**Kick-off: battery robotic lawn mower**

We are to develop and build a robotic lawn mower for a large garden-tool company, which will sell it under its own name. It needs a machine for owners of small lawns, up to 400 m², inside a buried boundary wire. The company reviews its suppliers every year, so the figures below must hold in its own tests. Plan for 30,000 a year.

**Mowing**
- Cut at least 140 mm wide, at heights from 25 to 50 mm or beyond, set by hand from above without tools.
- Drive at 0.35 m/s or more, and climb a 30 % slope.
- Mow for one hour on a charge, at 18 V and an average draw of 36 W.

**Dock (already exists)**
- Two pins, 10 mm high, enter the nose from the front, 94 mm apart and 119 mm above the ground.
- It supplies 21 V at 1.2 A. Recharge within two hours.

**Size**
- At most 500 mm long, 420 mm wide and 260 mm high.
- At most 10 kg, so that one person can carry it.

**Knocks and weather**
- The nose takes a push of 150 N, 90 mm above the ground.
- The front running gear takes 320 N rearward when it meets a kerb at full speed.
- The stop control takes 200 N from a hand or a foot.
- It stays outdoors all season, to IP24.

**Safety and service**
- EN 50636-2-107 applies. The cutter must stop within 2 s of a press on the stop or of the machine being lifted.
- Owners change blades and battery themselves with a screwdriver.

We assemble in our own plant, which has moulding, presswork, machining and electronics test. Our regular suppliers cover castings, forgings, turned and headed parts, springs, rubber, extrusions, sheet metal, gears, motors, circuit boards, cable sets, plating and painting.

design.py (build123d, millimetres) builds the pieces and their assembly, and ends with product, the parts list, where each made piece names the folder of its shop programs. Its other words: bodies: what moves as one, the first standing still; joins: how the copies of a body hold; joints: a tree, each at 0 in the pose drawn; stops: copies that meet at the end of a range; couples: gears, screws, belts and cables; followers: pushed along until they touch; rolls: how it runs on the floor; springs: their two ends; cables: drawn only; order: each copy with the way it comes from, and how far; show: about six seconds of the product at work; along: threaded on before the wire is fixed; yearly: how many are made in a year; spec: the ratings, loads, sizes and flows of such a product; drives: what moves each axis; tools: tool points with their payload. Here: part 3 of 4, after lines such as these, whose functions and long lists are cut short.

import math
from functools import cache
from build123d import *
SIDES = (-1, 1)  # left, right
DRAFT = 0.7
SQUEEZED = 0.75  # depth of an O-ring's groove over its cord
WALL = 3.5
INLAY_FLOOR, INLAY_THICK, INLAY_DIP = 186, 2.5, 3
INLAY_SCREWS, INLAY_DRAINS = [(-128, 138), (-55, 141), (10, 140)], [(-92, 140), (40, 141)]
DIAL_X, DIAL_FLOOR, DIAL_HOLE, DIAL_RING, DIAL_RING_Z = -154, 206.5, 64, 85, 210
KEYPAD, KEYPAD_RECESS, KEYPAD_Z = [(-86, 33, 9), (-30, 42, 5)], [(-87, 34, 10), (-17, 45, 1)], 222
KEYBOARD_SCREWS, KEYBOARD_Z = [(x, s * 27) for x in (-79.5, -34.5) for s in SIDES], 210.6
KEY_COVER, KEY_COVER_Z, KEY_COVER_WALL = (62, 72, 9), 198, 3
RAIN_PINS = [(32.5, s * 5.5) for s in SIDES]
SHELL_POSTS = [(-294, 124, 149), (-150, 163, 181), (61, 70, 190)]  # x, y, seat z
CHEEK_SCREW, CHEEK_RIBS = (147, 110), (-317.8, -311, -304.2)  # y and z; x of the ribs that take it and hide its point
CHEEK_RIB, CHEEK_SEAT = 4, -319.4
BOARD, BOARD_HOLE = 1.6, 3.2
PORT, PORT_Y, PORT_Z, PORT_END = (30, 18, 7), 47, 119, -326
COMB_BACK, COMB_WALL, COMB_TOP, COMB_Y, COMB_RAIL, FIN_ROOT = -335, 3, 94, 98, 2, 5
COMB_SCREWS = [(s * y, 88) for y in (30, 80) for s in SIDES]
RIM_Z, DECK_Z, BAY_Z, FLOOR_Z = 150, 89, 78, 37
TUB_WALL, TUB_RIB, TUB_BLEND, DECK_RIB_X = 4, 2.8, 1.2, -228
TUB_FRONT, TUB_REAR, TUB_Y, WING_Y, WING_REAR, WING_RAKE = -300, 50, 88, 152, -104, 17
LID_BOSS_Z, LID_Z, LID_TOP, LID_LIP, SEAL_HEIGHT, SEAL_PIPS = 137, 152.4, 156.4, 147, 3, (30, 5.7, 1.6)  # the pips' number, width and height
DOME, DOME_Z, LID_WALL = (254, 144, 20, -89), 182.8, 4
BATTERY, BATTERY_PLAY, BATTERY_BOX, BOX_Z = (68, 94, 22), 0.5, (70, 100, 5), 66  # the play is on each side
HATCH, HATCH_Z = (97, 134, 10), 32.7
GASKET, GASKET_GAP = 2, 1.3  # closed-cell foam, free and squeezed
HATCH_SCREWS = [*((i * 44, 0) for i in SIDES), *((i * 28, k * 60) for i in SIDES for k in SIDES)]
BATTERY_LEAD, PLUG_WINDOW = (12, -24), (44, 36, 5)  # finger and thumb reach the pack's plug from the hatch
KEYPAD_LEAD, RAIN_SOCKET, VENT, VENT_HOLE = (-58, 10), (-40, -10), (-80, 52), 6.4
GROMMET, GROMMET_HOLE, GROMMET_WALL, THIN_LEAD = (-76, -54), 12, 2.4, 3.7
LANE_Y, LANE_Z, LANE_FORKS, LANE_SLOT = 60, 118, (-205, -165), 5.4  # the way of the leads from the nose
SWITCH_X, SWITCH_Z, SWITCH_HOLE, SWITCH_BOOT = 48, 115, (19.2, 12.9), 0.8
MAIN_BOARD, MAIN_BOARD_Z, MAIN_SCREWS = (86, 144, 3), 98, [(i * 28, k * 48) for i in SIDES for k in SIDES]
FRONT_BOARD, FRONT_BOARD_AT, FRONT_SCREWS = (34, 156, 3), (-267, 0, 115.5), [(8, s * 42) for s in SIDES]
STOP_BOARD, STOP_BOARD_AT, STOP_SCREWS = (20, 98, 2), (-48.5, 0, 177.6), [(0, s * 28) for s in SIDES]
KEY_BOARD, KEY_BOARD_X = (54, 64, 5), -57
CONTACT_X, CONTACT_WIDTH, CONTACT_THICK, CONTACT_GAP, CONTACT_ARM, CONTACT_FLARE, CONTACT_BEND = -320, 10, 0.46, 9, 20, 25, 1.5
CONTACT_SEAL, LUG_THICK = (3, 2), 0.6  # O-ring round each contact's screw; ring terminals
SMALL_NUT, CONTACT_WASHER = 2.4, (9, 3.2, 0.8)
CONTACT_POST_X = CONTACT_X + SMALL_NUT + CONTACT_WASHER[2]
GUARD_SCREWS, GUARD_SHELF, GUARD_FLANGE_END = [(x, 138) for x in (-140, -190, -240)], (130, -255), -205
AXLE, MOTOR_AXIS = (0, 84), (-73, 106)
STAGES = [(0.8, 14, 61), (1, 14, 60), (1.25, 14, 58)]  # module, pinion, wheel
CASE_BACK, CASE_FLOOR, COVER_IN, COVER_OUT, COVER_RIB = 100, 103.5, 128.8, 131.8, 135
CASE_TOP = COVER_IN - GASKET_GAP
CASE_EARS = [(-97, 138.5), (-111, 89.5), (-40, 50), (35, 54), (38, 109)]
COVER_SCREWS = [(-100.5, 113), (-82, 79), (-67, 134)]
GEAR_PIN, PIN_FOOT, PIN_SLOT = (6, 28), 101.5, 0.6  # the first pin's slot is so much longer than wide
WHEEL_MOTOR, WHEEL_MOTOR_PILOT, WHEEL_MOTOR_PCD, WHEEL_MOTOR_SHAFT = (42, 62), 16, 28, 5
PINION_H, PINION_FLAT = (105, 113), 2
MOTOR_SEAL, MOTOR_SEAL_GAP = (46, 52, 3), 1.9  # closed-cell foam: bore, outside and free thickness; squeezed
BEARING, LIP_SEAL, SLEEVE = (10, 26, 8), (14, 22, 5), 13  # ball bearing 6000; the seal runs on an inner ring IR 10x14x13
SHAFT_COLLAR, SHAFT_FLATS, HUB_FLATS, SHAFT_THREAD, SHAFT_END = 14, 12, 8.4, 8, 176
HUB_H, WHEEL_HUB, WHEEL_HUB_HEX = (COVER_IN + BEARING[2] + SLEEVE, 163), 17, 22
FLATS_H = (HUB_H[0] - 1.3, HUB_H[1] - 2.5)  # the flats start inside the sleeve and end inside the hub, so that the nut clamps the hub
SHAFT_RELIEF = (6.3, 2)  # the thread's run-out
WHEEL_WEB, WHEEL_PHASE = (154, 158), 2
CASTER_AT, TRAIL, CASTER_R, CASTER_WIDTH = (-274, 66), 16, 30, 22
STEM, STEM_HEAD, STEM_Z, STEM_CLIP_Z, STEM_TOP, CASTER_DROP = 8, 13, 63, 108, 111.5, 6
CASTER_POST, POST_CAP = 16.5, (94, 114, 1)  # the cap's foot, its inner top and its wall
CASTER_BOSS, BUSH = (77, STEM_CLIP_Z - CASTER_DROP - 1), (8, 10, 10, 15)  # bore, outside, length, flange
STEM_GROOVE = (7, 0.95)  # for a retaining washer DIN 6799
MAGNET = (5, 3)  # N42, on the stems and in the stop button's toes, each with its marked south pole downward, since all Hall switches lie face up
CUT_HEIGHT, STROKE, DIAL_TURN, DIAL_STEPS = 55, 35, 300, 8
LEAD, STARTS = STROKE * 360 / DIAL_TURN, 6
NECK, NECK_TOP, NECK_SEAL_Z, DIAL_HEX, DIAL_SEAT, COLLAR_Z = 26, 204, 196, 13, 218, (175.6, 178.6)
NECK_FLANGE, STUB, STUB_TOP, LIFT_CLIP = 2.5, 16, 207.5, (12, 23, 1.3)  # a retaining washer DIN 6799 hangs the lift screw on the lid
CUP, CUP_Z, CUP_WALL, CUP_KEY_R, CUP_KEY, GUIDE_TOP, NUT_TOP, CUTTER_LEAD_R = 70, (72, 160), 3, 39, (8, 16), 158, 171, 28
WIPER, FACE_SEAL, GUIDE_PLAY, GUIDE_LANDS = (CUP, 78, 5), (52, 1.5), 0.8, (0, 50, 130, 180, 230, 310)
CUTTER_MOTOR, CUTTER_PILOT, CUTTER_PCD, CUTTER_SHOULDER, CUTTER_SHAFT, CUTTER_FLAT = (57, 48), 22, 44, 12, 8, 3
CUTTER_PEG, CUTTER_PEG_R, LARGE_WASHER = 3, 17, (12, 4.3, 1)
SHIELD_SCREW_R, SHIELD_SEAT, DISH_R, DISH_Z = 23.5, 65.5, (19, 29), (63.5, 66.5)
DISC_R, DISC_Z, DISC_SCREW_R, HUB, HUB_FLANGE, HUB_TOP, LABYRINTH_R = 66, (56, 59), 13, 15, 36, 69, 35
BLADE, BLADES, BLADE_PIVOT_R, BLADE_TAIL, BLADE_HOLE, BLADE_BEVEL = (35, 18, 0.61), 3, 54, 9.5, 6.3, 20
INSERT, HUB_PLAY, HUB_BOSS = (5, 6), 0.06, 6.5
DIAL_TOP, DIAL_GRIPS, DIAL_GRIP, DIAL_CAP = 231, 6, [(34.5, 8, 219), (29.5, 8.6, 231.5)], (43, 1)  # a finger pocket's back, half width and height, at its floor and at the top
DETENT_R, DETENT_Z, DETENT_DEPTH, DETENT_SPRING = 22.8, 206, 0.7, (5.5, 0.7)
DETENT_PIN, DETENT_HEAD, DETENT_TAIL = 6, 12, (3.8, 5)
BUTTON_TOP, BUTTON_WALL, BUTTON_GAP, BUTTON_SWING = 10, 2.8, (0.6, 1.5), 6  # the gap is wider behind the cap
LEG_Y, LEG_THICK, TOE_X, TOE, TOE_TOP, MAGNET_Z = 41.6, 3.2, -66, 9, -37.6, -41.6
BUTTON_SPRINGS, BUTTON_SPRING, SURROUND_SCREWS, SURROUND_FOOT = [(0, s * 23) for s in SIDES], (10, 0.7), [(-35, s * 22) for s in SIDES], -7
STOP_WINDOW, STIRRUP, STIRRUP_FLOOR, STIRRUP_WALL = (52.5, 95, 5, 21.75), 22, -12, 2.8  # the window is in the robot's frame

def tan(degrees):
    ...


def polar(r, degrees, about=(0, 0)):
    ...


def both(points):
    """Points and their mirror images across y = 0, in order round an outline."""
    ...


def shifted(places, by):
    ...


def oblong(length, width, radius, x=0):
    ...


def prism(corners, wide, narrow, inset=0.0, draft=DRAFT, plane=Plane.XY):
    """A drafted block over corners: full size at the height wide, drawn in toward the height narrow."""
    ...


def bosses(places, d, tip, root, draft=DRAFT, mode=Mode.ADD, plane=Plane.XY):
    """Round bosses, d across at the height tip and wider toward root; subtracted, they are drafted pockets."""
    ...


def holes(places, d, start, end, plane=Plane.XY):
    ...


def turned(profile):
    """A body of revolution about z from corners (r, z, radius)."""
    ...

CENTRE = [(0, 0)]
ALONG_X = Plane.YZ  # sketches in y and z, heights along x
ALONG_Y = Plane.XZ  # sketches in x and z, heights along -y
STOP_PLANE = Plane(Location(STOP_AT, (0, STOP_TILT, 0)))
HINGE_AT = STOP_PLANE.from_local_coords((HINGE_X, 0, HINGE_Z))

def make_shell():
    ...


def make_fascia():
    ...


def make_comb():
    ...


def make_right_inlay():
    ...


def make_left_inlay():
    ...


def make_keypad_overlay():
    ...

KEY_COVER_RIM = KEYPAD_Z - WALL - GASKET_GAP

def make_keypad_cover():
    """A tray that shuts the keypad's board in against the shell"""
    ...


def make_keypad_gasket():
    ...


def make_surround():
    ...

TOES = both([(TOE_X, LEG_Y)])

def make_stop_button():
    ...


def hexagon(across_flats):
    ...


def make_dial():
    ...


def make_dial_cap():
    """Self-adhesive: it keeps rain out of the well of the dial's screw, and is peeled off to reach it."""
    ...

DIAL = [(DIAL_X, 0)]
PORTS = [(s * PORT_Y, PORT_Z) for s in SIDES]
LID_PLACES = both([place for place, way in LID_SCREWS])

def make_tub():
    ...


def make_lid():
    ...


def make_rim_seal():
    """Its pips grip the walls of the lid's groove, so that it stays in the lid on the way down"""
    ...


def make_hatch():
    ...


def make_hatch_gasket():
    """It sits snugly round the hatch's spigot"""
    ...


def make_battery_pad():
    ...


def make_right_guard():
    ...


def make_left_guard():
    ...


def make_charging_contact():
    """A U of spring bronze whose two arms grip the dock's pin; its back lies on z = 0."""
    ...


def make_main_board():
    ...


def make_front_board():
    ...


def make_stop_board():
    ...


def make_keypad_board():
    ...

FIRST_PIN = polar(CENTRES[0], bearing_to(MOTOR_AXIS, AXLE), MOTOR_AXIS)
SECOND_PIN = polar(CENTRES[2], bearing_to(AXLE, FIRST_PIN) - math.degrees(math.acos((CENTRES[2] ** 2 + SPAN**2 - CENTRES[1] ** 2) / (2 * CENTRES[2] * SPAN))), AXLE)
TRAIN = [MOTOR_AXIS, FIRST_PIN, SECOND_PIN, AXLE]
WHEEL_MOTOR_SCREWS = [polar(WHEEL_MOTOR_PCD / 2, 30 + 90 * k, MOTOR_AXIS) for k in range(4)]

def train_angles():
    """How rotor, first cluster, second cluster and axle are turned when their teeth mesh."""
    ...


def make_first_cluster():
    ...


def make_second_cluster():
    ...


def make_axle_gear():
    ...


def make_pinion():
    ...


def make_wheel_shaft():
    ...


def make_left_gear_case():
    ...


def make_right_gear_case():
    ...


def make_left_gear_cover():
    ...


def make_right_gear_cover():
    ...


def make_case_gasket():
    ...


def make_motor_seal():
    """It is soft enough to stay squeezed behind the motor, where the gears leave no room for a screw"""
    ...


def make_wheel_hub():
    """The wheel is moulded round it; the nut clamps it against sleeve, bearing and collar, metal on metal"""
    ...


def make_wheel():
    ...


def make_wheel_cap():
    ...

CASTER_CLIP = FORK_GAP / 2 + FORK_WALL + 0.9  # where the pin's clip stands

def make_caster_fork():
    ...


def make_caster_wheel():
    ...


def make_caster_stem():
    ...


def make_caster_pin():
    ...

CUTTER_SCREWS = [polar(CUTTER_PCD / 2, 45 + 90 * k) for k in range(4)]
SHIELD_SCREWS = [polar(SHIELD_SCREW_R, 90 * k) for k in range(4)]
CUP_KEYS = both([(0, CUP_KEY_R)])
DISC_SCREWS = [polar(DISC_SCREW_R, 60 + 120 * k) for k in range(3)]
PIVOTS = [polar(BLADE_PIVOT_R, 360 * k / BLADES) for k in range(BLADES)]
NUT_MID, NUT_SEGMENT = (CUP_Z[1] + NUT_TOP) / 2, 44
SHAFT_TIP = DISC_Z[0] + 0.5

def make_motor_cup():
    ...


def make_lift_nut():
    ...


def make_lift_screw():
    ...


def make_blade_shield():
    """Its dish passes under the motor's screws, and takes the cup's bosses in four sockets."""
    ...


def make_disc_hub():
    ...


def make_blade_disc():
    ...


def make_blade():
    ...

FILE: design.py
def tube(outside, inside, length, low=0.0):
    with BuildPart() as piece:
        bosses(CENTRE, outside, low, low + length, 0)
        if inside:
            holes(CENTRE, inside, low, low + length)
    return piece.part


DETENT_TIP = DETENT_Z + DETENT_DEPTH - 0.02
DETENT_FITTED = round(DETENT_TIP - DETENT_HEAD - DOME_Z, 2)
BUTTON_FITTED = BUTTON_TOP - BUTTON_WALL - STIRRUP_FLOOR


def make_detent_pin():
    """Its tail stands in the spring and its head in the lid's pocket, with or without the dial; its tip lies on z = 0."""
    r, (tail, length) = DETENT_PIN / 2, DETENT_TAIL
    with BuildPart() as pin:
        add(turned([(0, -r), (r, -r), (r, -DETENT_HEAD), (tail / 2, -DETENT_HEAD), (tail / 2, 0.4 - DETENT_HEAD - length), (tail / 2 - 0.4, -DETENT_HEAD - length), (0, -DETENT_HEAD - length)]))
        with Locations((0, 0, -r)):
            Sphere(r, arc_size1=0, align=(Align.CENTER, Align.CENTER, Align.MIN))
    return pin.part


def make_detent_spring():
    return tube(DETENT_SPRING[0], DETENT_SPRING[0] - 2 * DETENT_SPRING[1], DETENT_FITTED)


def make_button_spring():
    return tube(BUTTON_SPRING[0], BUTTON_SPRING[0] - 2 * BUTTON_SPRING[1], BUTTON_FITTED)


# ---------------------------------------------------------------- bought parts

@cache
def make_screw(d, length, head_d, head_h, point):
    """A pan-head screw with a cross recess; point is the length of its tip's cone."""
    tip = 0.4 if point > 1 else d / 2 - point
    with BuildPart() as screw:
        add(turned([(0, -length), (tip, -length), (d / 2, point - length), (d / 2, 0), (head_d / 2, 0), (head_d / 2, head_h * 0.55), (head_d * 0.32, head_h), (0, head_h)]))
        with Locations((0, 0, head_h)):
            for turn in (0, 90):
                Box(d * 0.95, d * 0.22, head_h * 1.15, rotation=(0, 0, turn), mode=Mode.SUBTRACT)
    return screw.part


def tapping(d, length):
    return make_screw(d, length, round(1.9 * d, 1), round(0.83 * d, 2), 0.8 * d)


def pan_head(d, length):
    return make_screw(d, length, *{3: (5.6, 2.4), 4: (8, 3.1)}[d], 0.12 * d)


BLADE_SHOULDER = 1.4


def make_blade_screw():
    with BuildPart() as screw:
        add(turned([(0, -7), (1.6, -7), (2, -6.5), (2, 0), (3, 0), (3, BLADE_SHOULDER), (5, BLADE_SHOULDER), (5, BLADE_SHOULDER + 0.8), (3, BLADE_SHOULDER + 2.2), (0, BLADE_SHOULDER + 2.2)]))
        with Locations((0, 0, BLADE_SHOULDER + 2.2)):
            for turn in (0, 90):
                Box(4, 0.9, 3.6, rotation=(0, 0, turn), mode=Mode.SUBTRACT)
    return screw.part


def make_nut(d, across_flats, height, collar=0.0):
    with BuildPart() as nut:
        add(prism(hexagon(across_flats), 0, height, draft=0))
        if collar:
            bosses(CENTRE, 10.4, height + collar, height, 20)
        holes(CENTRE, d, 0, height + collar)
    return nut.part


def make_e_clip(groove, outside, thick):
    with BuildPart() as clip:
        add(tube(outside, groove, thick))
        add(prism([(0, groove * 0.4), (outside, groove * 0.55), (outside, -groove * 0.55), (0, -groove * 0.4)], 0, thick, draft=0), mode=Mode.SUBTRACT)
    return clip.part


def make_o_ring(bore, cord):
    with BuildPart() as ring:
        Torus((bore + cord) / 2, cord / 2)
    return ring.part


def make_lip_seal(bore, outside, width):
    with BuildPart() as seal:
        add(turned([(bore / 2, 0.8), (bore / 2 + 1.6, 0.4), (bore / 2 + 1.6, width - 1.4), (outside / 2 - 1.2, width - 1.4), (outside / 2 - 1.2, 0), (outside / 2, 0), (outside / 2, width), (bore / 2 + 0.6, width), (bore / 2, 1.8)]))
    return seal.part


def make_sleeve():
    with BuildPart() as sleeve:
        add(tube(LIP_SEAL[0], BEARING[0] + 0.02, SLEEVE))
        chamfer(sleeve.edges().filter_by(GeomType.CIRCLE).group_by(SortBy.RADIUS)[-1], 0.3)
    return sleeve.part


def make_dowel():
    (d, length), end = GEAR_PIN, 0.6
    with BuildPart() as dowel:
        add(turned([(0, 0), (d / 2 - end, 0), (d / 2, end), (d / 2, length - end), (d / 2 - end, length), (0, length)]))
    return dowel.part


def make_bush():
    bore, outside, length, flange = BUSH
    with BuildPart() as bush:
        add(turned([(bore / 2 + 0.03, 1), (flange / 2, 1), (flange / 2, 0), (outside / 2, 0), (outside / 2, 1.5 - length), (outside / 2 - 0.4, 1 - length), (bore / 2 + 0.03, 1 - length)]))
    return bush.part


def make_grommet():
    with BuildPart() as grommet:
        r, bore = GROMMET_HOLE / 2, THIN_LEAD / 2
        add(turned([(bore, 1.5), (r + 2, 1.5, 1), (r + 2, 0), (r, 0), (r, -GROMMET_WALL), (r + 1.2, -GROMMET_WALL), (r, -GROMMET_WALL - 1.5), (bore, -GROMMET_WALL - 1.5)]))
    return grommet.part


def make_post_cap():
    r, (foot, top, wall) = CASTER_POST / 2, POST_CAP
    with BuildPart() as cap:
        add(turned([(r, foot), (r + wall, foot), (r + wall, top + wall, 1.5), (0, top + wall), (0, top), (r, top, 0.5)]))
    return cap.part


def make_ring_terminal():
    """Its ring lies on z = 0, and its crimp barrel points to +x."""
    with BuildPart() as terminal:
        bosses(CENTRE, 6.5, 0, LUG_THICK, 0)
        add(prism(oblong(8, 2.6, 0, 4), 0, LUG_THICK, draft=0))
        bosses([(0, 1.7)], 3.4, 7, 12, 0, plane=ALONG_X)
        holes([(0, 1.7)], 2.6, 7, 12, ALONG_X)
        holes(CENTRE, 3.2, 0, LUG_THICK)
    return terminal.part


def make_vent_plug():
    stem = VENT_HOLE / 2 - 0.05
    with BuildPart() as plug:
        add(turned([(0, 4), (6.5, 4, 1), (6.5, 0), (stem, 0), (stem, -LID_WALL), (stem + 0.45, -LID_WALL), (stem - 0.4, -LID_WALL - 2.5), (stem - 1.1, -LID_WALL - 2.5), (stem - 1.1, 1.5), (0, 1.5)]))
    return plug.part


def make_rocker_switch():
    with BuildPart() as switch:
        for length, width, low, high in ((7.8, 4.8, -17.1, -11), (19, 12.7, -11, 0), (21, 15, 0, 2)):
            add(prism(oblong(length, width, 0), low, high, draft=0))
        add(prism([(-8.3, 2), (8.3, 2), (8.3, 5.1), (0, 3), (-8.3, 2.6)], -5, 5, draft=0, plane=Plane.XZ))
    return switch.part


def make_switch_boot():
    with BuildPart() as boot:
        add(prism(oblong(22.6, 16.6, 1.5), -SWITCH_BOOT, 6.2, draft=0))
        add(prism(oblong(21, 15, 0), 0, 5.4, draft=0), mode=Mode.SUBTRACT)
        add(prism(oblong(*SWITCH_HOLE, 0), -SWITCH_BOOT, 0, draft=0), mode=Mode.SUBTRACT)
    return boot.part


def make_battery():
    """Five 18650 cells in shrink wrap under their protection board; the top lies on z = 0."""
    length, width, height = BATTERY
    with BuildPart() as pack:
        with GridLocations(0, (width - 19.2) / 4, 1, 5), Locations((0, 0, 9.6 - height)):
            Cylinder(9.6, length, rotation=(0, 90, 0))
        add(prism(oblong(length, width - 12, 0), 0, 12 - height, draft=0))
    return pack.part


def motor_pair(size, pilot, pcd, screw, shaft):
    """The case of a brushless motor, its flange on z = 0, with room for its rotor."""
    d, length = size
    with BuildPart() as case:
        add(turned([(shaft / 2 + 0.1, 2), (pilot / 2, 2), (pilot / 2, 0), (d / 2 - 0.8, 0), (d / 2, -0.8), (d / 2, -10), (d / 2 - 0.4, -10), (d / 2 - 0.4, 12 - length), (d / 2, 12 - length), (d / 2, 1.5 - length), (d / 2 - 1.5, -length), (0, -length),
                    (0, 3 - length), (shaft / 2 + 0.1, 3 - length), (shaft / 2 + 0.1, 12 - length), (d / 4 + 0.4, 12 - length), (d / 4 + 0.4, -10), (shaft / 2 + 0.1, -10)]))
        holes([polar(pcd / 2, 90 * k) for k in range(4)], screw, 0, -2 * screw)
    return case.part


def make_wheel_motor():
    return motor_pair(WHEEL_MOTOR, WHEEL_MOTOR_PILOT, WHEEL_MOTOR_PCD, 3, WHEEL_MOTOR_SHAFT)


def make_cutter_motor():
    with BuildPart() as motor:
        add(motor_pair(CUTTER_MOTOR, CUTTER_PILOT, CUTTER_PCD, 4, CUTTER_SHOULDER))
        holes([polar(CUTTER_PEG_R, -45)], CUTTER_PEG + 0.1, 0, -4)
    return motor.part


def rotor(size, shaft, reach):
    d, length = size
    return turned([(0, reach), (shaft / 2 - 0.3, reach), (shaft / 2, reach - 0.3), (shaft / 2, -10.2), (d / 4, -10.2), (d / 4, 12.2 - length), (shaft / 2, 12.2 - length), (shaft / 2, 3.5 - length), (0, 3.5 - length)])


def make_wheel_rotor():
    with BuildPart() as wheel_rotor:
        add(rotor(WHEEL_MOTOR, WHEEL_MOTOR_SHAFT, PINION_H[1] - CASE_BACK))
        add(prism(oblong(2, WHEEL_MOTOR_SHAFT, 0, PINION_FLAT + 1), *(h - CASE_BACK for h in PINION_H), draft=0), mode=Mode.SUBTRACT)
    return wheel_rotor.part


CUTTER_FACE = CUP_Z[0] + CUP_WALL
CUTTER_REACH = CUTTER_FACE - SHAFT_TIP


def make_cutter_rotor():
    with BuildPart() as cutter_rotor:
        add(rotor(CUTTER_MOTOR, CUTTER_SHOULDER, CUTTER_FACE - HUB_TOP))
        bosses(CENTRE, CUTTER_SHAFT, 0, CUTTER_REACH, 0)
        chamfer(cutter_rotor.edges().sort_by(Axis.Z)[-1], 0.3)
        add(prism(oblong(4, CUTTER_SHAFT, 0, CUTTER_FLAT + 2), CUTTER_FACE - HUB_TOP, CUTTER_REACH, draft=0), mode=Mode.SUBTRACT)
        holes(CENTRE, 4, CUTTER_REACH, CUTTER_REACH - 10)
    return cutter_rotor.part


# ---------------------------------------------------------------- places

def up(place, z, turn=0):
    return Location((place[0], place[1], z), (0, 0, turn))


def down(place, z):
    return Location((place[0], place[1], z), (180, 0, 0))


def outward(side, place, h=0, turn=0):
    """On a wheel drive's axis, h from the middle plane, with z pointing outward."""
    return Location(Plane((place[0], side * h, place[1]), (1, 0, 0), (0, side, 0))) * Rot(0, 0, -side * turn)


def along_x(place, x, way):
    return Location(Plane((x, *place), (0, 0, 1), (way, 0, 0)))


ANGLES = train_angles()
LIFT = up(DIAL[0], 0)
STOP = STOP_PLANE.location
RAIN_NUT = -WALL
CONTACT_NUT_X = TUB_FRONT + TUB_WALL + (RIM_Z - PORT_Z + 3.5) * tan(DRAFT)
CONTACT_LUG_X = CONTACT_NUT_X + SMALL_NUT  # contact and terminal are each clamped between metal faces; no plastic lies in those stacks

if __name__ == "__main__":
    screw_13, small_13, small_9 = tapping(3.9, 13), tapping(2.9, 13), tapping(2.9, 9.5)
    wheel, wheel_hub, wheel_cap, wheel_shaft, sleeve, axle_gear = make_wheel(), make_wheel_hub(), make_wheel_cap(), make_wheel_shaft(), make_sleeve(), make_axle_gear()
    first_cluster, second_cluster, pinion, gear_pin = make_first_cluster(), make_second_cluster(), make_pinion(), make_dowel()
    wheel_motor, wheel_rotor, case_gasket = make_wheel_motor(), make_wheel_rotor(), make_case_gasket()
    inner_ring, outer_ring, lip_seal, motor_seal = tube(15.1, BEARING[0], BEARING[2]), tube(BEARING[1], 15.6, BEARING[2]), make_lip_seal(*LIP_SEAL), make_motor_seal()
    wheel_washer, wheel_nut, small_nut, small_washer, large_washer = tube(16, 8.4, 1.6), make_nut(8, 13, 6.8, 2.4), make_nut(3, 5.5, SMALL_NUT), tube(7, 3.2, 0.5), tube(*LARGE_WASHER)
    terminal, post_cap, contact_seal, contact_washer, grommet = make_ring_terminal(), make_post_cap(), make_o_ring(*CONTACT_SEAL), tube(*CONTACT_WASHER), make_grommet()
    fork, caster_wheel, stem, caster_pin, bush = make_caster_fork(), make_caster_wheel(), make_caster_stem(), make_caster_pin(), make_bush()
    stem_clip, pin_clip, magnet = make_e_clip(STEM_GROOVE[0], 14, 0.9), make_e_clip(4, 9, 0.7), tube(MAGNET[0], 0, MAGNET[1])
    blade, blade_screw, insert, contact, button_spring = make_blade(), make_blade_screw(), tube(INSERT[0], 4, INSERT[1], -INSERT[1]), make_charging_contact(), make_button_spring()
    casters = [(CASTER_AT[0], s * CASTER_AT[1]) for s in SIDES]
    caster_axles = [Location(Plane((x + TRAIL, y, CASTER_R), (1, 0, 0), (0, -s, 0))) for s, (x, y) in zip(SIDES, casters)]
    board_screws = [*(up(p, MAIN_BOARD_Z + BOARD) for p in MAIN_SCREWS), *(up(p, FRONT_BOARD_AT[2] + BOARD) for p in shifted(FRONT_SCREWS, FRONT_BOARD_AT)),
                    *(down(p, STOP_BOARD_AT[2]) for p in shifted(STOP_SCREWS, STOP_BOARD_AT))]
    assembly = Compound(children=[
        Location() * make_tub(),  # Tub-1
        Location() * make_lid(),  # Lid-1
        Pos(0, 0, (RIM_Z + LID_Z - SEAL_HEIGHT) / 2) * make_rim_seal(),  # Rim seal-1
        *[up(p, LID_TOP) * tapping(3.9, 16) for p in LID_PLACES],  # Lid screw
        *[place * grommet for place in (up(GROMMET, DOME_Z), down(KEYPAD_LEAD, KEY_COVER_Z), down(RAIN_SOCKET, KEY_COVER_Z))],  # Grommet
        up(VENT, DOME_Z) * make_vent_plug(),  # Vent plug-1
        Location() * make_shell(),  # Shell-1
        *[down((x, s * y), seat - 3) * screw_13 for x, y, seat in SHELL_POSTS for s in SIDES],  # Shell screw
        Location() * make_fascia(),  # Fascia-1

        *[along_x((s * CHEEK_SCREW[0], CHEEK_SCREW[1]), CHEEK_SEAT - 2.5, -1) * tapping(2.9, 16) for s in SIDES],  # Fascia screw
        Location() * make_comb(),  # Comb-1
        *[along_x(p, COMB_BACK, 1) * small_13 for p in COMB_SCREWS],  # Comb screw
        Location() * make_left_inlay(),  # Left inlay-1
        Location() * make_right_inlay(),  # Right inlay-1
        *[down(p, INLAY_FLOOR - WALL) * small_13 for p in both(INLAY_SCREWS)],  # Inlay screw
        Location() * make_left_guard(),  # Left guard-1
        Location() * make_right_guard(),  # Right guard-1
        *[down(p, DECK_Z - 3) * screw_13 for p in both(GUARD_SCREWS)],  # Guard screw
        Pos(0, 0, KEYPAD_Z) * make_keypad_overlay(),  # Keypad overlay-1
        STOP * make_surround(),  # Button surround-1
        STOP * make_stop_button(),  # Stop button-1
        *[STOP * up(p, STIRRUP_FLOOR) * button_spring for p in BUTTON_SPRINGS],  # Button spring
        *[STOP * down(p, SURROUND_FOOT - 2.4) * small_9 for p in SURROUND_SCREWS],  # Surround screw
        *[STOP * up(p, MAGNET_Z) * magnet for p in TOES],  # Stop magnet
        *[STOP * up(p, 3) * pan_head(3, 12) for p in RAIN_PINS],  # Rain electrode
        *[STOP * down(p, RAIN_NUT) * Rot(0, 0, -90 * s) * terminal for s, p in zip(SIDES, RAIN_PINS)],  # Ring terminal
        *[STOP * down(p, RAIN_NUT - LUG_THICK) * small_nut for p in RAIN_PINS],  # Terminal nut
        *[along_x(p, CONTACT_X, -1) * contact for p in PORTS],  # Charging contact
        *[along_x(p, CONTACT_X - CONTACT_THICK, -1) * pan_head(3, 35) for p in PORTS],  # Contact screw
        *[along_x(p, x, 1) * small_nut for x in (CONTACT_X, CONTACT_NUT_X) for p in PORTS],  # Contact nut
        *[along_x(p, CONTACT_POST_X, -1) * contact_washer for p in PORTS],  # Contact washer
        *[along_x(p, CONTACT_POST_X + SQUEEZED * CONTACT_SEAL[1] / 2, 1) * contact_seal for p in PORTS],  # Contact seal
        *[along_x(p, CONTACT_LUG_X, 1) * terminal for p in PORTS],  # Ring terminal
        *[along_x(p, CONTACT_LUG_X + LUG_THICK, 1) * small_nut for p in PORTS],  # Terminal nut
        Location((SWITCH_X + SWITCH_BOOT - 0.15, 0, SWITCH_Z), (0, 90, 90)) * make_rocker_switch(),  # Main switch-1
        Location((SWITCH_X + SWITCH_BOOT - 0.15, 0, SWITCH_Z), (0, 90, 90)) * make_switch_boot(),  # Switch boot-1
        Pos(0, 0, MAIN_BOARD_Z) * make_main_board(),  # Main board-1
        Pos(*FRONT_BOARD_AT) * make_front_board(),  # Front board-1
        Pos(*STOP_BOARD_AT) * make_stop_board(),  # Stop board-1
        Pos(KEY_BOARD_X, 0, KEYBOARD_Z) * make_keypad_board(),  # Keypad board-1
        *[place * small_9 for place in board_screws],  # Board screw
        Location() * make_keypad_cover(),  # Keypad cover-1
        Pos(KEY_BOARD_X, 0, KEY_COVER_RIM) * make_keypad_gasket(),  # Keypad gasket-1
        *[down(p, KEY_COVER_Z) * tapping(2.9, 22) for p in KEYBOARD_SCREWS],  # Keypad screw
        Pos(0, 0, BOX_Z) * make_battery(),  # Battery-1
        Pos(0, 0, FLOOR_Z + 3) * make_battery_pad(),  # Battery pad-1
        Pos(0, 0, FLOOR_Z - (GASKET_GAP + GASKET) / 2) * make_hatch_gasket(),  # Hatch gasket-1
        Location() * make_hatch(),  # Hatch-1
        *[down(p, HATCH_Z) * screw_13 for p in HATCH_SCREWS],  # Hatch screw
        ALONG_Y.location * make_left_gear_case(),  # Left gear case-1
        ALONG_Y.location * make_right_gear_case(),  # Right gear case-1
        ALONG_Y.location * make_left_gear_cover(),  # Left gear cover-1
        ALONG_Y.location * make_right_gear_cover(),  # Right gear cover-1
        *[ALONG_Y.offset(-s * (CASE_TOP + GASKET_GAP / 2) - GASKET / 2).location * case_gasket for s in SIDES],  # Case gasket
        *[outward(s, p, COVER_OUT) * small_washer for s in SIDES for p in COVER_SCREWS],  # Sealing washer
        *[outward(s, p, COVER_OUT + 0.5) * small_13 for s in SIDES for p in COVER_SCREWS],  # Cover screw
        *[outward(s, p, COVER_OUT) * tapping(3.9, 45) for s in SIDES for p in CASE_EARS],  # Drive screw
        *[outward(s, MOTOR_AXIS, CASE_BACK + (MOTOR_SEAL_GAP - MOTOR_SEAL[2]) / 2) * motor_seal for s in SIDES],  # Motor seal
        *[outward(s, MOTOR_AXIS, CASE_BACK, 30) * wheel_motor for s in SIDES],  # Wheel motor
        *[outward(s, MOTOR_AXIS, CASE_BACK, ANGLES[0]) * wheel_rotor for s in SIDES],  # Wheel motor rotor
        *[outward(s, p, CASE_FLOOR) * pan_head(3, 8) for s in SIDES for p in WHEEL_MOTOR_SCREWS],  # Wheel motor screw
        *[outward(s, MOTOR_AXIS, 0, ANGLES[0]) * pinion for s in SIDES],  # Pinion
        *[outward(s, FIRST_PIN, 0, ANGLES[1]) * first_cluster for s in SIDES],  # First cluster gear
        *[outward(s, SECOND_PIN, 0, ANGLES[2]) * second_cluster for s in SIDES],  # Second cluster gear
        *[outward(s, AXLE, 0, ANGLES[3]) * axle_gear for s in SIDES],  # Axle gear
        *[outward(s, p, PIN_FOOT) * gear_pin for s in SIDES for p in (FIRST_PIN, SECOND_PIN)],  # Gear pin
        *[outward(s, AXLE, h) * inner_ring for s in SIDES for h in (CASE_FLOOR, COVER_IN)],  # Bearing inner ring
        *[outward(s, AXLE, h) * outer_ring for s in SIDES for h in (CASE_FLOOR, COVER_IN)],  # Bearing outer ring
        *[outward(s, AXLE, COVER_IN + BEARING[2] + 1.5) * lip_seal for s in SIDES],  # Shaft seal
        *[outward(s, AXLE, 0, WHEEL_PHASE) * wheel_shaft for s in SIDES],  # Wheel shaft
        *[outward(s, AXLE, HUB_H[0] - SLEEVE) * sleeve for s in SIDES],  # Seal sleeve
        *[outward(s, AXLE, 0, WHEEL_PHASE) * wheel_hub for s in SIDES],  # Wheel hub
        *[outward(s, AXLE, 0, WHEEL_PHASE) * wheel for s in SIDES],  # Drive wheel
        *[outward(s, AXLE, HUB_H[1]) * wheel_washer for s in SIDES],  # Wheel washer
        *[outward(s, AXLE, HUB_H[1] + 1.6) * wheel_nut for s in SIDES],  # Wheel nut
        *[outward(s, AXLE, 0, WHEEL_PHASE) * wheel_cap for s in SIDES],  # Wheel cap
        *[place * bush for p in casters for place in (down(p, CASTER_BOSS[0]), up(p, CASTER_BOSS[1]))],  # Caster bush
        *[up(p, 0) * fork for p in casters],  # Caster fork
        *[up(p, 0) * stem for p in casters],  # Caster stem
        *[up(p, STEM_CLIP_Z + 0.02) * stem_clip for p in casters],  # Stem clip
        *[up(p, STEM_TOP - 1.2) * magnet for p in casters],  # Lift magnet
        *[up(p, 0) * post_cap for p in casters],  # Post cap
        *[axle * caster_wheel for axle in caster_axles],  # Caster wheel
        *[axle * caster_pin for axle in caster_axles],  # Caster pin
        *[axle * Pos(0, 0, CASTER_CLIP - 0.48) * pin_clip for axle in caster_axles],  # Pin clip
        down(DIAL[0], DECK_Z) * make_lip_seal(*WIPER),  # Wiper seal-1
        LIFT * make_motor_cup(),  # Motor cup-1
        up(DIAL[0], CUTTER_FACE - SQUEEZED * FACE_SEAL[1] / 2) * make_o_ring(*FACE_SEAL),  # Face seal-1
        LIFT * make_lift_nut(),  # Lift nut-1
        *[LIFT * up(p, CUP_Z[1] + 3) * small_13 for p in CUP_KEYS],  # Cup screw
        LIFT * make_lift_screw(),  # Lift screw-1
        up(DIAL[0], NECK_SEAL_Z) * make_o_ring(23, 2),  # Neck seal-1
        up(DIAL[0], NECK_TOP) * make_e_clip(*LIFT_CLIP),  # Lift clip-1
        LIFT * make_dial(),  # Height dial-1
        up(DIAL[0], DIAL_SEAT + 2.5) * screw_13,  # Dial screw-1
        up(DIAL[0], DIAL_TOP - 4) * make_dial_cap(),  # Dial cap-1
        LIFT * Pos(DETENT_R, 0, DOME_Z) * make_detent_spring(),  # Detent spring-1
        LIFT * Pos(DETENT_R, 0, DETENT_TIP) * make_detent_pin(),  # Detent pin-1
        down(DIAL[0], CUTTER_FACE) * Rot(0, 0, 45) * make_cutter_motor(),  # Cutter motor-1
        down(DIAL[0], CUTTER_FACE) * make_cutter_rotor(),  # Cutter motor rotor-1
        LIFT * make_blade_shield(),  # Blade shield-1
        *[LIFT * down(p, DISH_Z[0]) * small_9 for p in SHIELD_SCREWS],  # Shield screw
        *[LIFT * down(p, CUP_Z[0]) * large_washer for p in CUTTER_SCREWS],  # Cutter motor washer
        *[LIFT * down(p, CUP_Z[0] - LARGE_WASHER[2]) * pan_head(4, 10) for p in CUTTER_SCREWS],  # Cutter motor screw
        LIFT * make_disc_hub(),  # Disc hub-1
        down(DIAL[0], DISC_Z[0]) * large_washer,  # Hub washer-1
        down(DIAL[0], DISC_Z[0] - LARGE_WASHER[2]) * pan_head(4, 10),  # Hub screw-1
        LIFT * make_blade_disc(),  # Blade disc-1
        *[LIFT * down(p, DISC_Z[0]) * pan_head(4, 8) for p in DISC_SCREWS],  # Disc screw
        *[LIFT * down(p, DISC_Z[0]) * insert for p in PIVOTS],  # Blade insert
        *[LIFT * up(p, DISC_Z[0] - BLADE_SHOULDER + 0.05, 360 * k / BLADES) * blade for k, p in enumerate(PIVOTS)],  # Blade
        *[LIFT * down(p, DISC_Z[0]) * blade_screw for p in PIVOTS],  # Blade screw
    ])


# ---------------------------------------------------------------- product

CHARCOAL, BLACK, ORANGE = "#3d3f45 plastic", "#26272b plastic", "#f2591d plastic"
HANDS = ("left", "right")


def made(name, material, finish, **more):
    return {name: {"folder": name.lower().replace(" ", "_"), "material": material, "finish": finish, **more}}


def copies(name, first, last=None):
    return [f"{name}-{k}" for k in range(first, (last or first) + 1)]


def tapped(places, d, pitch, start, end):
    return [{"male": False, "d": d, "pitch": pitch, "from": [x, y, start], "to": [x, y, end]} for x, y in places]


def hinge(name, on, at, axis, **more):
    return {"name": name, "type": "hinge", "on": on, "moves": name, "at": list(at), "axis": list(axis), **more}


def put(names, way=None, travel=30, **more):
    return {"put": [names] if isinstance(names, str) else names, **({"from": list(way), "travel": travel} if way else {}), **more}


UP, DOWN, FRONT, BACK = (0, 0, 1), (0, 0, -1), (-1, 0, 0), (1, 0, 0)
STOP_UP, STOP_DOWN = tuple(STOP_PLANE.z_dir), tuple(-STOP_PLANE.z_dir)
WHEEL_MOTOR_NAME = "brushless DC motor 42 mm 18 V 15 W 4000 rpm with Hall sensors"
CUTTER_MOTOR_NAME = "brushless DC motor 57 mm 18 V 50 W 3500 rpm with Hall sensors and a sealed front bearing"
STAINLESS = {"material": "stainless steel 304", "finish": "stainless steel"}

pieces = {
    **made("Shell", "ASA", CHARCOAL), **made("Fascia", "ASA", CHARCOAL), **made("Comb", "PP", ORANGE), **made("Left inlay", "ASA", ORANGE), **made("Right inlay", "ASA", ORANGE),
    **made("Keypad overlay", "PET", "#5a5c63 plastic", flexible=True), **made("Button surround", "ASA", "#a9abb0 plastic"), **made("Stop button", "ASA", "#d3161c plastic"),
    **made("Button spring", "stainless steel 304", "stainless steel"), **made("Height dial", "ASA", BLACK), **made("Dial cap", "PC", BLACK),
    **made("Keypad cover", "ASA", BLACK), **made("Keypad gasket", "foam", "black foam"), **made("Detent pin", "stainless steel 304", "stainless steel"),
    **made("Tub", "PP-GF30", CHARCOAL), **made("Lid", "PP-GF30", BLACK), **made("Rim seal", "silicone", "grey rubber"), **made("Left guard", "PP", CHARCOAL), **made("Right guard", "PP", CHARCOAL),
    **made("Hatch", "PP-GF30", BLACK), **made("Hatch gasket", "foam", "black foam"), **made("Battery pad", "foam", "dark grey foam"), **made("Charging contact", "phosphor bronze", "nickel"),
    **made("Main board", "FR4", "green plastic"), **made("Front board", "FR4", "green plastic"), **made("Stop board", "FR4", "green plastic"), **made("Keypad board", "FR4", "green plastic"),
    **made("Left gear case", "PA6-GF30", BLACK), **made("Right gear case", "PA6-GF30", BLACK), **made("Left gear cover", "PA6-GF30", CHARCOAL), **made("Right gear cover", "PA6-GF30", CHARCOAL),
    **made("Case gasket", "foam", "black foam"), **made("Motor seal", "foam", "black foam"), **made("Pinion", "free-cutting steel 11SMnPb30", "blackened steel"), **made("First cluster gear", "acetal (POM)", "white plastic"),
    **made("Second cluster gear", "PA6", "#d9cfa8 plastic"), **made("Axle gear", "acetal (POM)", "white plastic"),
    **made("Wheel shaft", "stainless steel 303", "stainless steel", threads=[{"male": True, "d": SHAFT_THREAD, "pitch": 1.25, "from": [0, 0, FLATS_H[1] + SHAFT_RELIEF[1]], "to": [0, 0, SHAFT_END]}]),
    **made("Drive wheel", "PP-GF30", "#303236 plastic"), **made("Wheel hub", "aluminium A380", "aluminium"), **made("Wheel cap", "ASA", CHARCOAL),
    **made("Caster fork", "PA6-GF30", CHARCOAL), **made("Caster wheel", "PP", BLACK), **made("Caster stem", "stainless steel 304", "stainless steel"), **made("Caster pin", "stainless steel 304", "stainless steel"),
    **made("Motor cup", "PA6-GF30", BLACK), **made("Lift nut", "PA6-GF30", BLACK), **made("Lift screw", "acetal (POM)", "white plastic"), **made("Detent spring", "stainless steel 304", "stainless steel"),
    **made("Blade shield", "PP", BLACK), **made("Disc hub", "aluminium A380", "aluminium"), **made("Blade disc", "PA6-GF30", BLACK), **made("Blade", "stainless steel 420", "stainless steel"),
    "Wheel motor": {"bought": WHEEL_MOTOR_NAME, "finish": "zinc steel", "grams": 370, "threads": tapped([polar(WHEEL_MOTOR_PCD / 2, 90 * k) for k in range(4)], 3, 0.5, 0, -6)},
    "Wheel motor rotor": {"bought": WHEEL_MOTOR_NAME, "finish": "steel", "grams": 95},
    "Cutter motor": {"bought": CUTTER_MOTOR_NAME, "finish": "zinc steel", "grams": 480, "threads": tapped([polar(CUTTER_PCD / 2, 90 * k) for k in range(4)], 4, 0.7, 0, -8)},
    "Cutter motor rotor": {"bought": CUTTER_MOTOR_NAME, "finish": "steel", "grams": 140, "threads": tapped(CENTRE, 4, 0.7, CUTTER_REACH, CUTTER_REACH - 10)},
    "Battery": {"bought": "lithium-ion battery pack 5S1P 18650, 18 V (20 V max) 3.0 Ah, with protection board, thermistor and pull tab", "finish": "blue plastic", "grams": 270},
    "Main switch": {"bought": "SWITCH rocker"}, "Switch boot": {"bought": "sealing boot for a 21x15 rocker switch", "material": "silicone", "finish": "clear", "grams": 1},
    **{f"Bearing {ring} ring": {"bought": "sealed ball bearing 6000-2RS, 10x26x8", "finish": "steel", "grams": grams} for ring, grams in (("inner", 5), ("outer", 14))}, "Gear pin": {"bought": "ISO2338 6x28"},
    "Shaft seal": {"bought": "radial shaft seal 14x22x5, ribbed rubber rim", "material": "rubber NBR", "finish": "black rubber", "grams": 2.5},
    "Seal sleeve": {"bought": "hardened and ground inner ring IR 10x14x13", "material": "stainless steel 420", "finish": "stainless steel", "grams": 7.4},
    "Wiper seal": {"bought": "rod wiper seal 70x78x5, ribbed rubber rim", "material": "rubber NBR", "finish": "black rubber", "grams": 8},
    "Neck seal": {"bought": "ORING 23x2"}, "Face seal": {"bought": "ORING 52x1.5"}, "Contact seal": {"bought": "ORING 3x2"}, "Sealing washer": {"bought": "NYLON M3"},
    "Post cap": {"bought": "round end cap 16 x 20", "material": "silicone", "finish": "black rubber", "grams": 1.6},
    "Ring terminal": {"bought": "toothed ring terminal M3, crimped", "material": "brass", "finish": "tin", "grams": 0.4},
    "Grommet": {"bought": "sealing grommet for a 3.7 mm cable and a 12 mm hole", "material": "rubber EPDM", "finish": "black rubber", "grams": 1},
    "Vent plug": {"bought": "snap-in membrane vent for a 6.4 mm hole", "material": "PA6", "finish": "grey plastic", "grams": 0.7},
    "Caster bush": {"bought": "flanged plain bush 8x10x10", "material": "acetal (POM)", "finish": "grey plastic", "grams": 0.6},
    "Stem clip": {"bought": "DIN6799 7", **STAINLESS}, "Pin clip": {"bought": "DIN6799 4", **STAINLESS}, "Lift magnet": {"bought": "MAGNET 5x3"}, "Stop magnet": {"bought": "MAGNET 5x3"}, "Lift clip": {"bought": "DIN6799 12", **STAINLESS},
    **{name: {"bought": size, **STAINLESS} for name, size in (("Wheel washer", "ISO7089 M8"), ("Wheel nut", "ISO7040 M8"), ("Terminal nut", "ISO4032 M3"), ("Contact nut", "ISO4032 M3"))},
    "Blade insert": {"bought": "INSERT M4x6"}, "Contact washer": {"bought": "large washer M3, 3.2x9x0.8", **STAINLESS},
    **{f"{name} washer": {"bought": "large washer M4, 4.3x12x1", **STAINLESS} for name in ("Hub", "Cutter motor")},
    "Blade screw": {"bought": "shoulder screw M4 for mower blades, with locking patch", **STAINLESS, "grams": 2, "threads": [{"male": True, "d": 4, "pitch": 0.7, "from": [0, 0, 0], "to": [0, 0, -7]}]},
    # The motor, hub and disc screws are bought with a locking patch to DIN 267-28
    **{name: {"bought": f"ISO7045 {size}", **STAINLESS} for name, size in (
        ("Rain electrode", "M3x12"), ("Contact screw", "M3x35"), ("Wheel motor screw", "M3x8"), ("Cutter motor screw", "M4x10"), ("Hub screw", "M4x10"), ("Disc screw", "M4x8"))},
    **{f"{name} screw": {"bought": f"TAPPING {size}", "material": "stainless steel 304", "finish": "blackened steel"} for size, names in (
        ("3.9x16", ["Lid"]), ("3.9x13", ["Shell", "Guard", "Hatch", "Dial"]), ("3.9x45", ["Drive"]), ("2.9x22", ["Keypad"]), ("2.9x16", ["Fascia"]), ("2.9x13", ["Comb", "Inlay", "Cover", "Cup"]), ("2.9x9.5", ["Board", "Surround", "Shield"])) for name in names},
}

bodies = {
    "chassis": ["Tub-1"],
    "dial": ["Height dial-1", "Dial cap-1", "Dial screw-1", "Lift screw-1", "Neck seal-1", "Lift clip-1"],
    "detent": ["Detent pin-1"],
    "lift": ["Motor cup-1", "Face seal-1", "Lift nut-1", "Cutter motor-1", "Blade shield-1", *copies("Cup screw", 1, 2), *(copy for name in ("Cutter motor screw", "Cutter motor washer", "Shield screw") for copy in copies(name, 1, 4))],
    "disc": ["Blade disc-1", "Disc hub-1", "Hub washer-1", "Hub screw-1", "Cutter motor rotor-1", *copies("Disc screw", 1, 3), *copies("Blade insert", 1, 3), *copies("Blade screw", 1, 3)],
    **{f"blade {k}": [f"Blade-{k}"] for k in range(1, BLADES + 1)},
    "stop button": ["Stop button-1", *copies("Stop magnet", 1, 2)],
}
joints = [
    hinge("dial", "chassis", (DIAL_X, 0, NECK_SEAL_Z), UP, range=[-DIAL_TURN, 0], holds_by=["Detent pin-1", "Height dial-1"]),
    {"name": "detent", "type": "slide", "on": "chassis", "moves": "detent", "at": [DIAL_X + DETENT_R, 0, DETENT_Z], "axis": UP, "range": [-1.5, 0.2]},
    {"name": "lift", "type": "slide", "on": "chassis", "moves": "lift", "at": [DIAL_X, 0, CUP_Z[1]], "axis": UP, "range": [-STROKE, 0]},
    hinge("disc", "lift", (DIAL_X, 0, CUTTER_FACE), UP),
    *(hinge(f"blade {k + 1}", "disc", (DIAL_X + x, y, CUT_HEIGHT), UP) for k, (x, y) in enumerate(PIVOTS)),
    hinge("stop button", "chassis", HINGE_AT, (0, 1, 0), range=[0, BUTTON_SWING]),
]
# Bushes, caps and rubber-rimmed seals are drawn as fitted, not at their oversize; the knurled blade inserts are melted in
joins = [
    ["Keypad overlay-1", "Shell-1", "glue"], ["Dial cap-1", "Height dial-1", "glue"], ["Vent plug-1", "Lid-1", "snap"], *([name, "Stop button-1", "glue"] for name in copies("Stop magnet", 1, 2)),
    ["Keypad gasket-1", "Keypad cover-1", "glue"], ["Rim seal-1", "Lid-1", "press"], ["Lift clip-1", "Lift screw-1", "snap"],
    ["Main switch-1", "Tub-1", "snap"], ["Wiper seal-1", "Tub-1", "press"], *([name, "Tub-1", "press"] for name in (*copies("Caster bush", 1, 4), *copies("Post cap", 1, 2))), *([name, "Blade disc-1", "press"] for name in copies("Blade insert", 1, 3)),
]
couples = [{"follows": "lift", "drive": "dial", "ratio": LEAD / 360, "left": True, "starts": STARTS, "between": ["Lift nut-1", "Lift screw-1"]}]
drives = [{"joint": "disc", "by": ["Cutter motor-1", "Cutter motor rotor-1"], "rated": 0.13, "peak": 0.18, "speed": 3300 * 6, "brake": False}]
drive_steps, caster_steps, wheel_steps = [], [], []

for n, (s, hand) in enumerate(zip(SIDES, HANDS), 1):
    out, inward = (0, s, 0), (0, -s, 0)
    case, cover = f"{hand.title()} gear case-1", f"{hand.title()} gear cover-1"
    inner, outer, pins = (copies(name, 2 * n - 1, 2 * n) for name in ("Bearing inner ring", "Bearing outer ring", "Gear pin"))
    gears = [f"Pinion-{n}", f"First cluster gear-{n}", f"Second cluster gear-{n}", f"Axle gear-{n}"]
    shafts = [f"{hand} rotor", f"{hand} first gear", f"{hand} second gear", f"{hand} wheel"]
    bodies |= {
        shafts[3]: [f"Drive wheel-{n}", f"Wheel hub-{n}", f"Seal sleeve-{n}", f"Wheel cap-{n}", f"Wheel nut-{n}", f"Wheel washer-{n}", f"Wheel shaft-{n}", gears[3], *inner],
        shafts[2]: [gears[2]], shafts[1]: [gears[1]], shafts[0]: [f"Wheel motor rotor-{n}", gears[0]],
        f"{hand} caster": [f"{name}-{n}" for name in ("Caster fork", "Caster stem", "Stem clip", "Lift magnet", "Caster pin", "Pin clip")],
        f"{hand} caster wheel": [f"Caster wheel-{n}"],
    }
    joints += [hinge(name, "chassis", (x, s * COVER_IN, z), (0, -1, 0)) for name, (x, z) in zip(shafts[::-1], TRAIN[::-1])]
    joints += [
        {**hinge(f"{hand} caster", "chassis", (CASTER_AT[0], s * CASTER_AT[1], DECK_Z), UP), "type": "turn-slide", "range": {"slide": [-CASTER_DROP, 0]}, "lifted": True},
        hinge(f"{hand} caster wheel", f"{hand} caster", (CASTER_AT[0] + TRAIL, s * CASTER_AT[1], CASTER_R), (0, -1, 0)),
    ]
    couples += [{"follows": shafts[k], "drive": shafts[k + 1], "ratio": -STAGES[k][2] / STAGES[k][1], "between": gears[k : k + 2]} for k in (2, 1, 0)]
    drives.append({"joint": shafts[3], "by": [f"Wheel motor-{n}", f"Wheel motor rotor-{n}"], "rated": 2.0, "peak": 2.5, "speed": 288, "brake": False})
    # Gear pins and outer rings are a push fit, shut in between case and cover; the caster pin is one too, kept by its head and clip
    joins += [
        [gears[0], f"Wheel motor rotor-{n}", "glue"], [outer[0], case, "press"], [outer[1], cover, "press"], [f"Shaft seal-{n}", cover, "press"], *([pin, cover, "press"] for pin in pins), [pins[1], case, "press"],
        *([ring, f"Wheel shaft-{n}", "press"] for ring in inner), [f"Wheel cap-{n}", f"Drive wheel-{n}", "snap"], [f"Drive wheel-{n}", f"Wheel hub-{n}", "overmould"],
        [f"Caster stem-{n}", f"Caster fork-{n}", "press"], [f"Caster pin-{n}", f"Caster fork-{n}", "press"], [f"Stem clip-{n}", f"Caster stem-{n}", "snap"], [f"Pin clip-{n}", f"Caster pin-{n}", "snap"], [f"Lift magnet-{n}", f"Caster stem-{n}", "glue"],
    ]
    drive_steps += [
        {"group": f"{hand} motor", "steps": [put([f"Wheel motor-{n}", f"Wheel motor rotor-{n}"]), put(gears[0], out)]},
        {"group": f"{hand} axle", "steps": [put(f"Wheel shaft-{n}"), put([inner[0], outer[0]], inward), put(gears[3], out, 70), put([inner[1], outer[1]], out, 60)]},
        {"group": f"{hand} cover", "steps": [put(cover), put(f"Shaft seal-{n}", out)]},
        {"group": f"{hand} drive", "steps": [
            put(case), put(pins, out, 40), put(f"@{hand} motor", inward), put(copies("Wheel motor screw", 4 * n - 3, 4 * n), out, 40),
            put(gears[1], out), put(gears[2], out), put(f"@{hand} axle", out, 40), put(f"Case gasket-{n}", out, 60), put(f"@{hand} cover", out, 60),
            *(put(copies(name, 3 * n - 2, 3 * n), out) for name in ("Sealing washer", "Cover screw")), put(f"Motor seal-{n}", inward, 70)]},
        put(f"@{hand} drive", out, 120), put(copies("Drive screw", 5 * n - 4, 5 * n), out, 50),
    ]
    caster_steps += [
        {"group": f"{hand} caster", "steps": [put(f"Caster fork-{n}"), put(f"Caster stem-{n}", DOWN, 100), put(f"Caster wheel-{n}", DOWN, 50), put(f"Caster pin-{n}", out, 40), put(f"Pin clip-{n}", FRONT, 20)]},
        put(f"Caster bush-{2 * n - 1}", DOWN), put(f"Caster bush-{2 * n}", UP, 60), put(f"@{hand} caster", DOWN, 80), put(f"Stem clip-{n}", path=[[-12, 0, 0], [0, 0, 60]]), put(f"Lift magnet-{n}", UP, 60), put(f"Post cap-{n}", UP, 60),
    ]
    wheel_steps += [
        put(f"Seal sleeve-{n}", out, 45), {"group": f"{hand} wheel", "steps": [put(f"Wheel hub-{n}"), put(f"Drive wheel-{n}", out, 45)]}, put(f"@{hand} wheel", out, 45),
        *(put(f"{name}-{n}", out, 45) for name in ("Wheel washer", "Wheel nut", "Wheel cap")),
    ]

order = [
    put("Tub-1"), put("Wiper seal-1", DOWN, 60), *caster_steps, *drive_steps,
    *(step for n in (1, 2) for step in (
        {"group": f"contact {n}", "steps": [put(f"Contact screw-{n}"), *(put(f"{name}-{n}", BACK, 60) for name in ("Charging contact", "Contact nut", "Contact washer", "Contact seal"))]}, put(f"@contact {n}", FRONT, 60))),
    *(put(copies(name, 3, 4), path=[[16, 0, 0], [0, 0, 50]]) for name in ("Contact nut", "Ring terminal", "Terminal nut")),
    put(["Main board-1", "Front board-1"], UP, 80), put(copies("Board screw", 1, 6), UP, 80),
    {"group": "switch", "steps": [put("Main switch-1"), put("Switch boot-1", BACK)]}, put("@switch", BACK),
    {"group": "cutter", "steps": [
        put("Motor cup-1"), put("Face seal-1", UP, 110), put(["Cutter motor-1", "Cutter motor rotor-1"], UP, 110), *(put(copies(f"Cutter motor {name}", 1, 4), DOWN) for name in ("washer", "screw")),
        put("Lift nut-1", UP), put(copies("Cup screw", 1, 2), UP)]},
    put("@cutter", UP, 110), put("Blade shield-1", DOWN, 50), put(copies("Shield screw", 1, 4), DOWN, 50),
    {"group": "lift screw", "steps": [put("Lift screw-1"), put("Neck seal-1", UP)]},
    put("@lift screw", UP, 50, lead=-LEAD, at=[DIAL_X, 0, NUT_MID]),
    {"group": "lid", "steps": [put("Lid-1"), put("Rim seal-1", DOWN), put(["Grommet-1", "Vent plug-1"], UP), put("Stop board-1", DOWN), put(copies("Board screw", 7, 8), DOWN)]},
    put("@lid", UP, 80), put(copies("Lid screw", 1, len(LID_PLACES)), UP), put("Lift clip-1", FRONT), *wheel_steps,
    {"group": "stop", "steps": [put("Stop button-1"), put(copies("Stop magnet", 1, 2), STOP_UP, 60)]},
    {"group": "keypad cover", "steps": [put("Keypad cover-1"), put("Keypad gasket-1", UP), put(copies("Grommet", 2, 3), DOWN)]},
    {"group": "shell", "steps": [
        put("Shell-1"), put(["Left inlay-1", "Right inlay-1", "Keypad overlay-1"], UP, 40), put(copies("Inlay screw", 1, 6), DOWN, 150),
        put(copies("Button spring", 1, 2), STOP_UP), put("@stop", path=[[0.1, 0, 3], [0.7, 0, 2.5], [6.4, 0, 14.5], [43, 0, -4.5], [5, 0, 40]]),
        put("Button surround-1", STOP_UP), put(copies("Surround screw", 1, 2), STOP_DOWN, 180),
        put(copies("Rain electrode", 1, 2), STOP_UP), put(copies("Ring terminal", 1, 2), path=[tuple(STOP_PLANE.z_dir * -6.5), [0, 0, -90]]), put(copies("Terminal nut", 1, 2), STOP_DOWN, 90),
        put("Keypad board-1", DOWN, 180), put("@keypad cover", DOWN, 180), put(copies("Keypad screw", 1, 4), DOWN, 180)]},
    put("@shell", UP, 200), put(copies("Shell screw", 1, 6), DOWN, 160),
    {"group": "nose", "steps": [put("Fascia-1"), put("Comb-1", BACK, 45), put(copies("Comb screw", 1, 4), BACK)]},
    put("@nose", FRONT, 60), put(copies("Fascia screw", 1, 2), FRONT, 45),
    put("Detent spring-1", UP), put("Detent pin-1", UP), put("Height dial-1", UP), put("Dial screw-1", UP), put("Dial cap-1", UP),
    put(["Left guard-1", "Right guard-1"], DOWN, 70), put(copies("Guard screw", 1, 6), DOWN, 70),
    put("Battery-1", DOWN, 70), {"group": "hatch", "steps": [put("Hatch-1"), put(["Battery pad-1", "Hatch gasket-1"], UP)]}, put("@hatch", DOWN, 50), put(copies("Hatch screw", 1, 6), DOWN),
    *(put(f"{name}-1", DOWN, 50) for name in ("Disc hub", "Hub washer", "Hub screw")), {"group": "disc", "steps": [put("Blade disc-1"), put(copies("Blade insert", 1, 3), DOWN)]},
    put("@disc", DOWN, 50), put(copies("Disc screw", 1, 3), DOWN, 50), put(copies("Blade", 1, 3), DOWN, 50), put(copies("Blade screw", 1, 3), DOWN, 50),
]

# Supply: the pack gives 18 V (21 V full) through a 7 A fuse, the main switch and a cut-off that opens under 15 V and closes over 17 V. Pack or dock, through a diode each,
# feeds a step-down converter for 5 V, 0.5 A; regulators make 3.3 V, 0.2 A, a separate short-proof 3.3 V, 50 mA for the keypad, and 12 V, 30 mA for the cutter's gates.
# Wheel motors: an L6235 each (2.8 A), which chops at 1 A, that is 2.5 N m at the wheel, on one shunt under all three legs; its fault line goes to the controller.
# Cutter motor: an MC33035 with six 35 A transistors, which chops at 4.5 A on one shunt. Its brake shorts the windings: 13 A, dying away in half a second.
# All three have eight-core leads with pulled-up, filtered Hall lines; the cutter's has a loop for the lift.
# Stop button: at rest its two magnets give their Hall switches on the stop board 58 mT, which means run; pressed, 8 mT. Either switch, a pulled plug, any broken core
# or a lost or reversed magnet brakes both wheels and the cutter through gates, by shorting their windings; the controller compares the two lines and waits for a restart.
# Front board: two boundary coils with their amplifier, and a Hall switch over each caster stem (47 mT, 7 mT when it drops).
# Keypad board: nine keys, four lamps and the rain electrodes, on a bus of their own; the tilt sensor's bus stays in the tub.
# Dock: its charger gives 21 V, 1.2 A at the two contacts. This wakes the controller and trickles into a flat pack; the controller then switches it through and watches the thermistor.
SOCKETS = {"left motor": (-36, -31), "cutter": (-36, 0), "right motor": (-36, 31), "front": (-30, -65), "dock": (-32, 64), "keypad": (15, 66), "stop": (31, 66), "switch": (36, -36), "battery": BATTERY_LEAD}
FRONT_SOCKET, STOP_SOCKET, PLUG_HEIGHT = (-256, -24), (STOP_BOARD_AT[0], 14), 16.5  # the pack's plug, mated
PLUG_Z, OVER_Z, LOOP_Z = MAIN_BOARD_Z + BOARD + 2, 137, DOME_Z + THIN_LEAD / 2 + 0.1  # leads pass over the wheel motors; the keypad's lies in a loop on the lid, so that the shell lifts off


def lead(d, finish, *way, to=None):
    points = [[p[0], list(p[1]), list(p[2])] if isinstance(p[0], str) else ["chassis", list(p[0]), list(p[1])] for p in way]
    return {"d": d, "finish": finish, "through": points + ([["chassis", [*SOCKETS[to], z], list(DOWN)] for z in (PLUG_Z + 8, PLUG_Z)] if to else [])}


def lane(y):
    """Through the forks on the deck, and up over a wheel motor."""
    return [*(((x, y, LANE_Z), BACK) for x in LANE_FORKS), ((-90, y, OVER_Z), BACK), ((-55, y * 1.05, OVER_Z), BACK)]


LUG_X, LUG_Z = CONTACT_LUG_X + 1.7, PORT_Z + 11
RAIN_FORK = (30, 0, 191)  # where the electrodes' two cores leave their sheath
MOTOR_END, CUTTER_LEAD_X = CASE_BACK - WHEEL_MOTOR[1], DIAL_X + CUTTER_LEAD_R
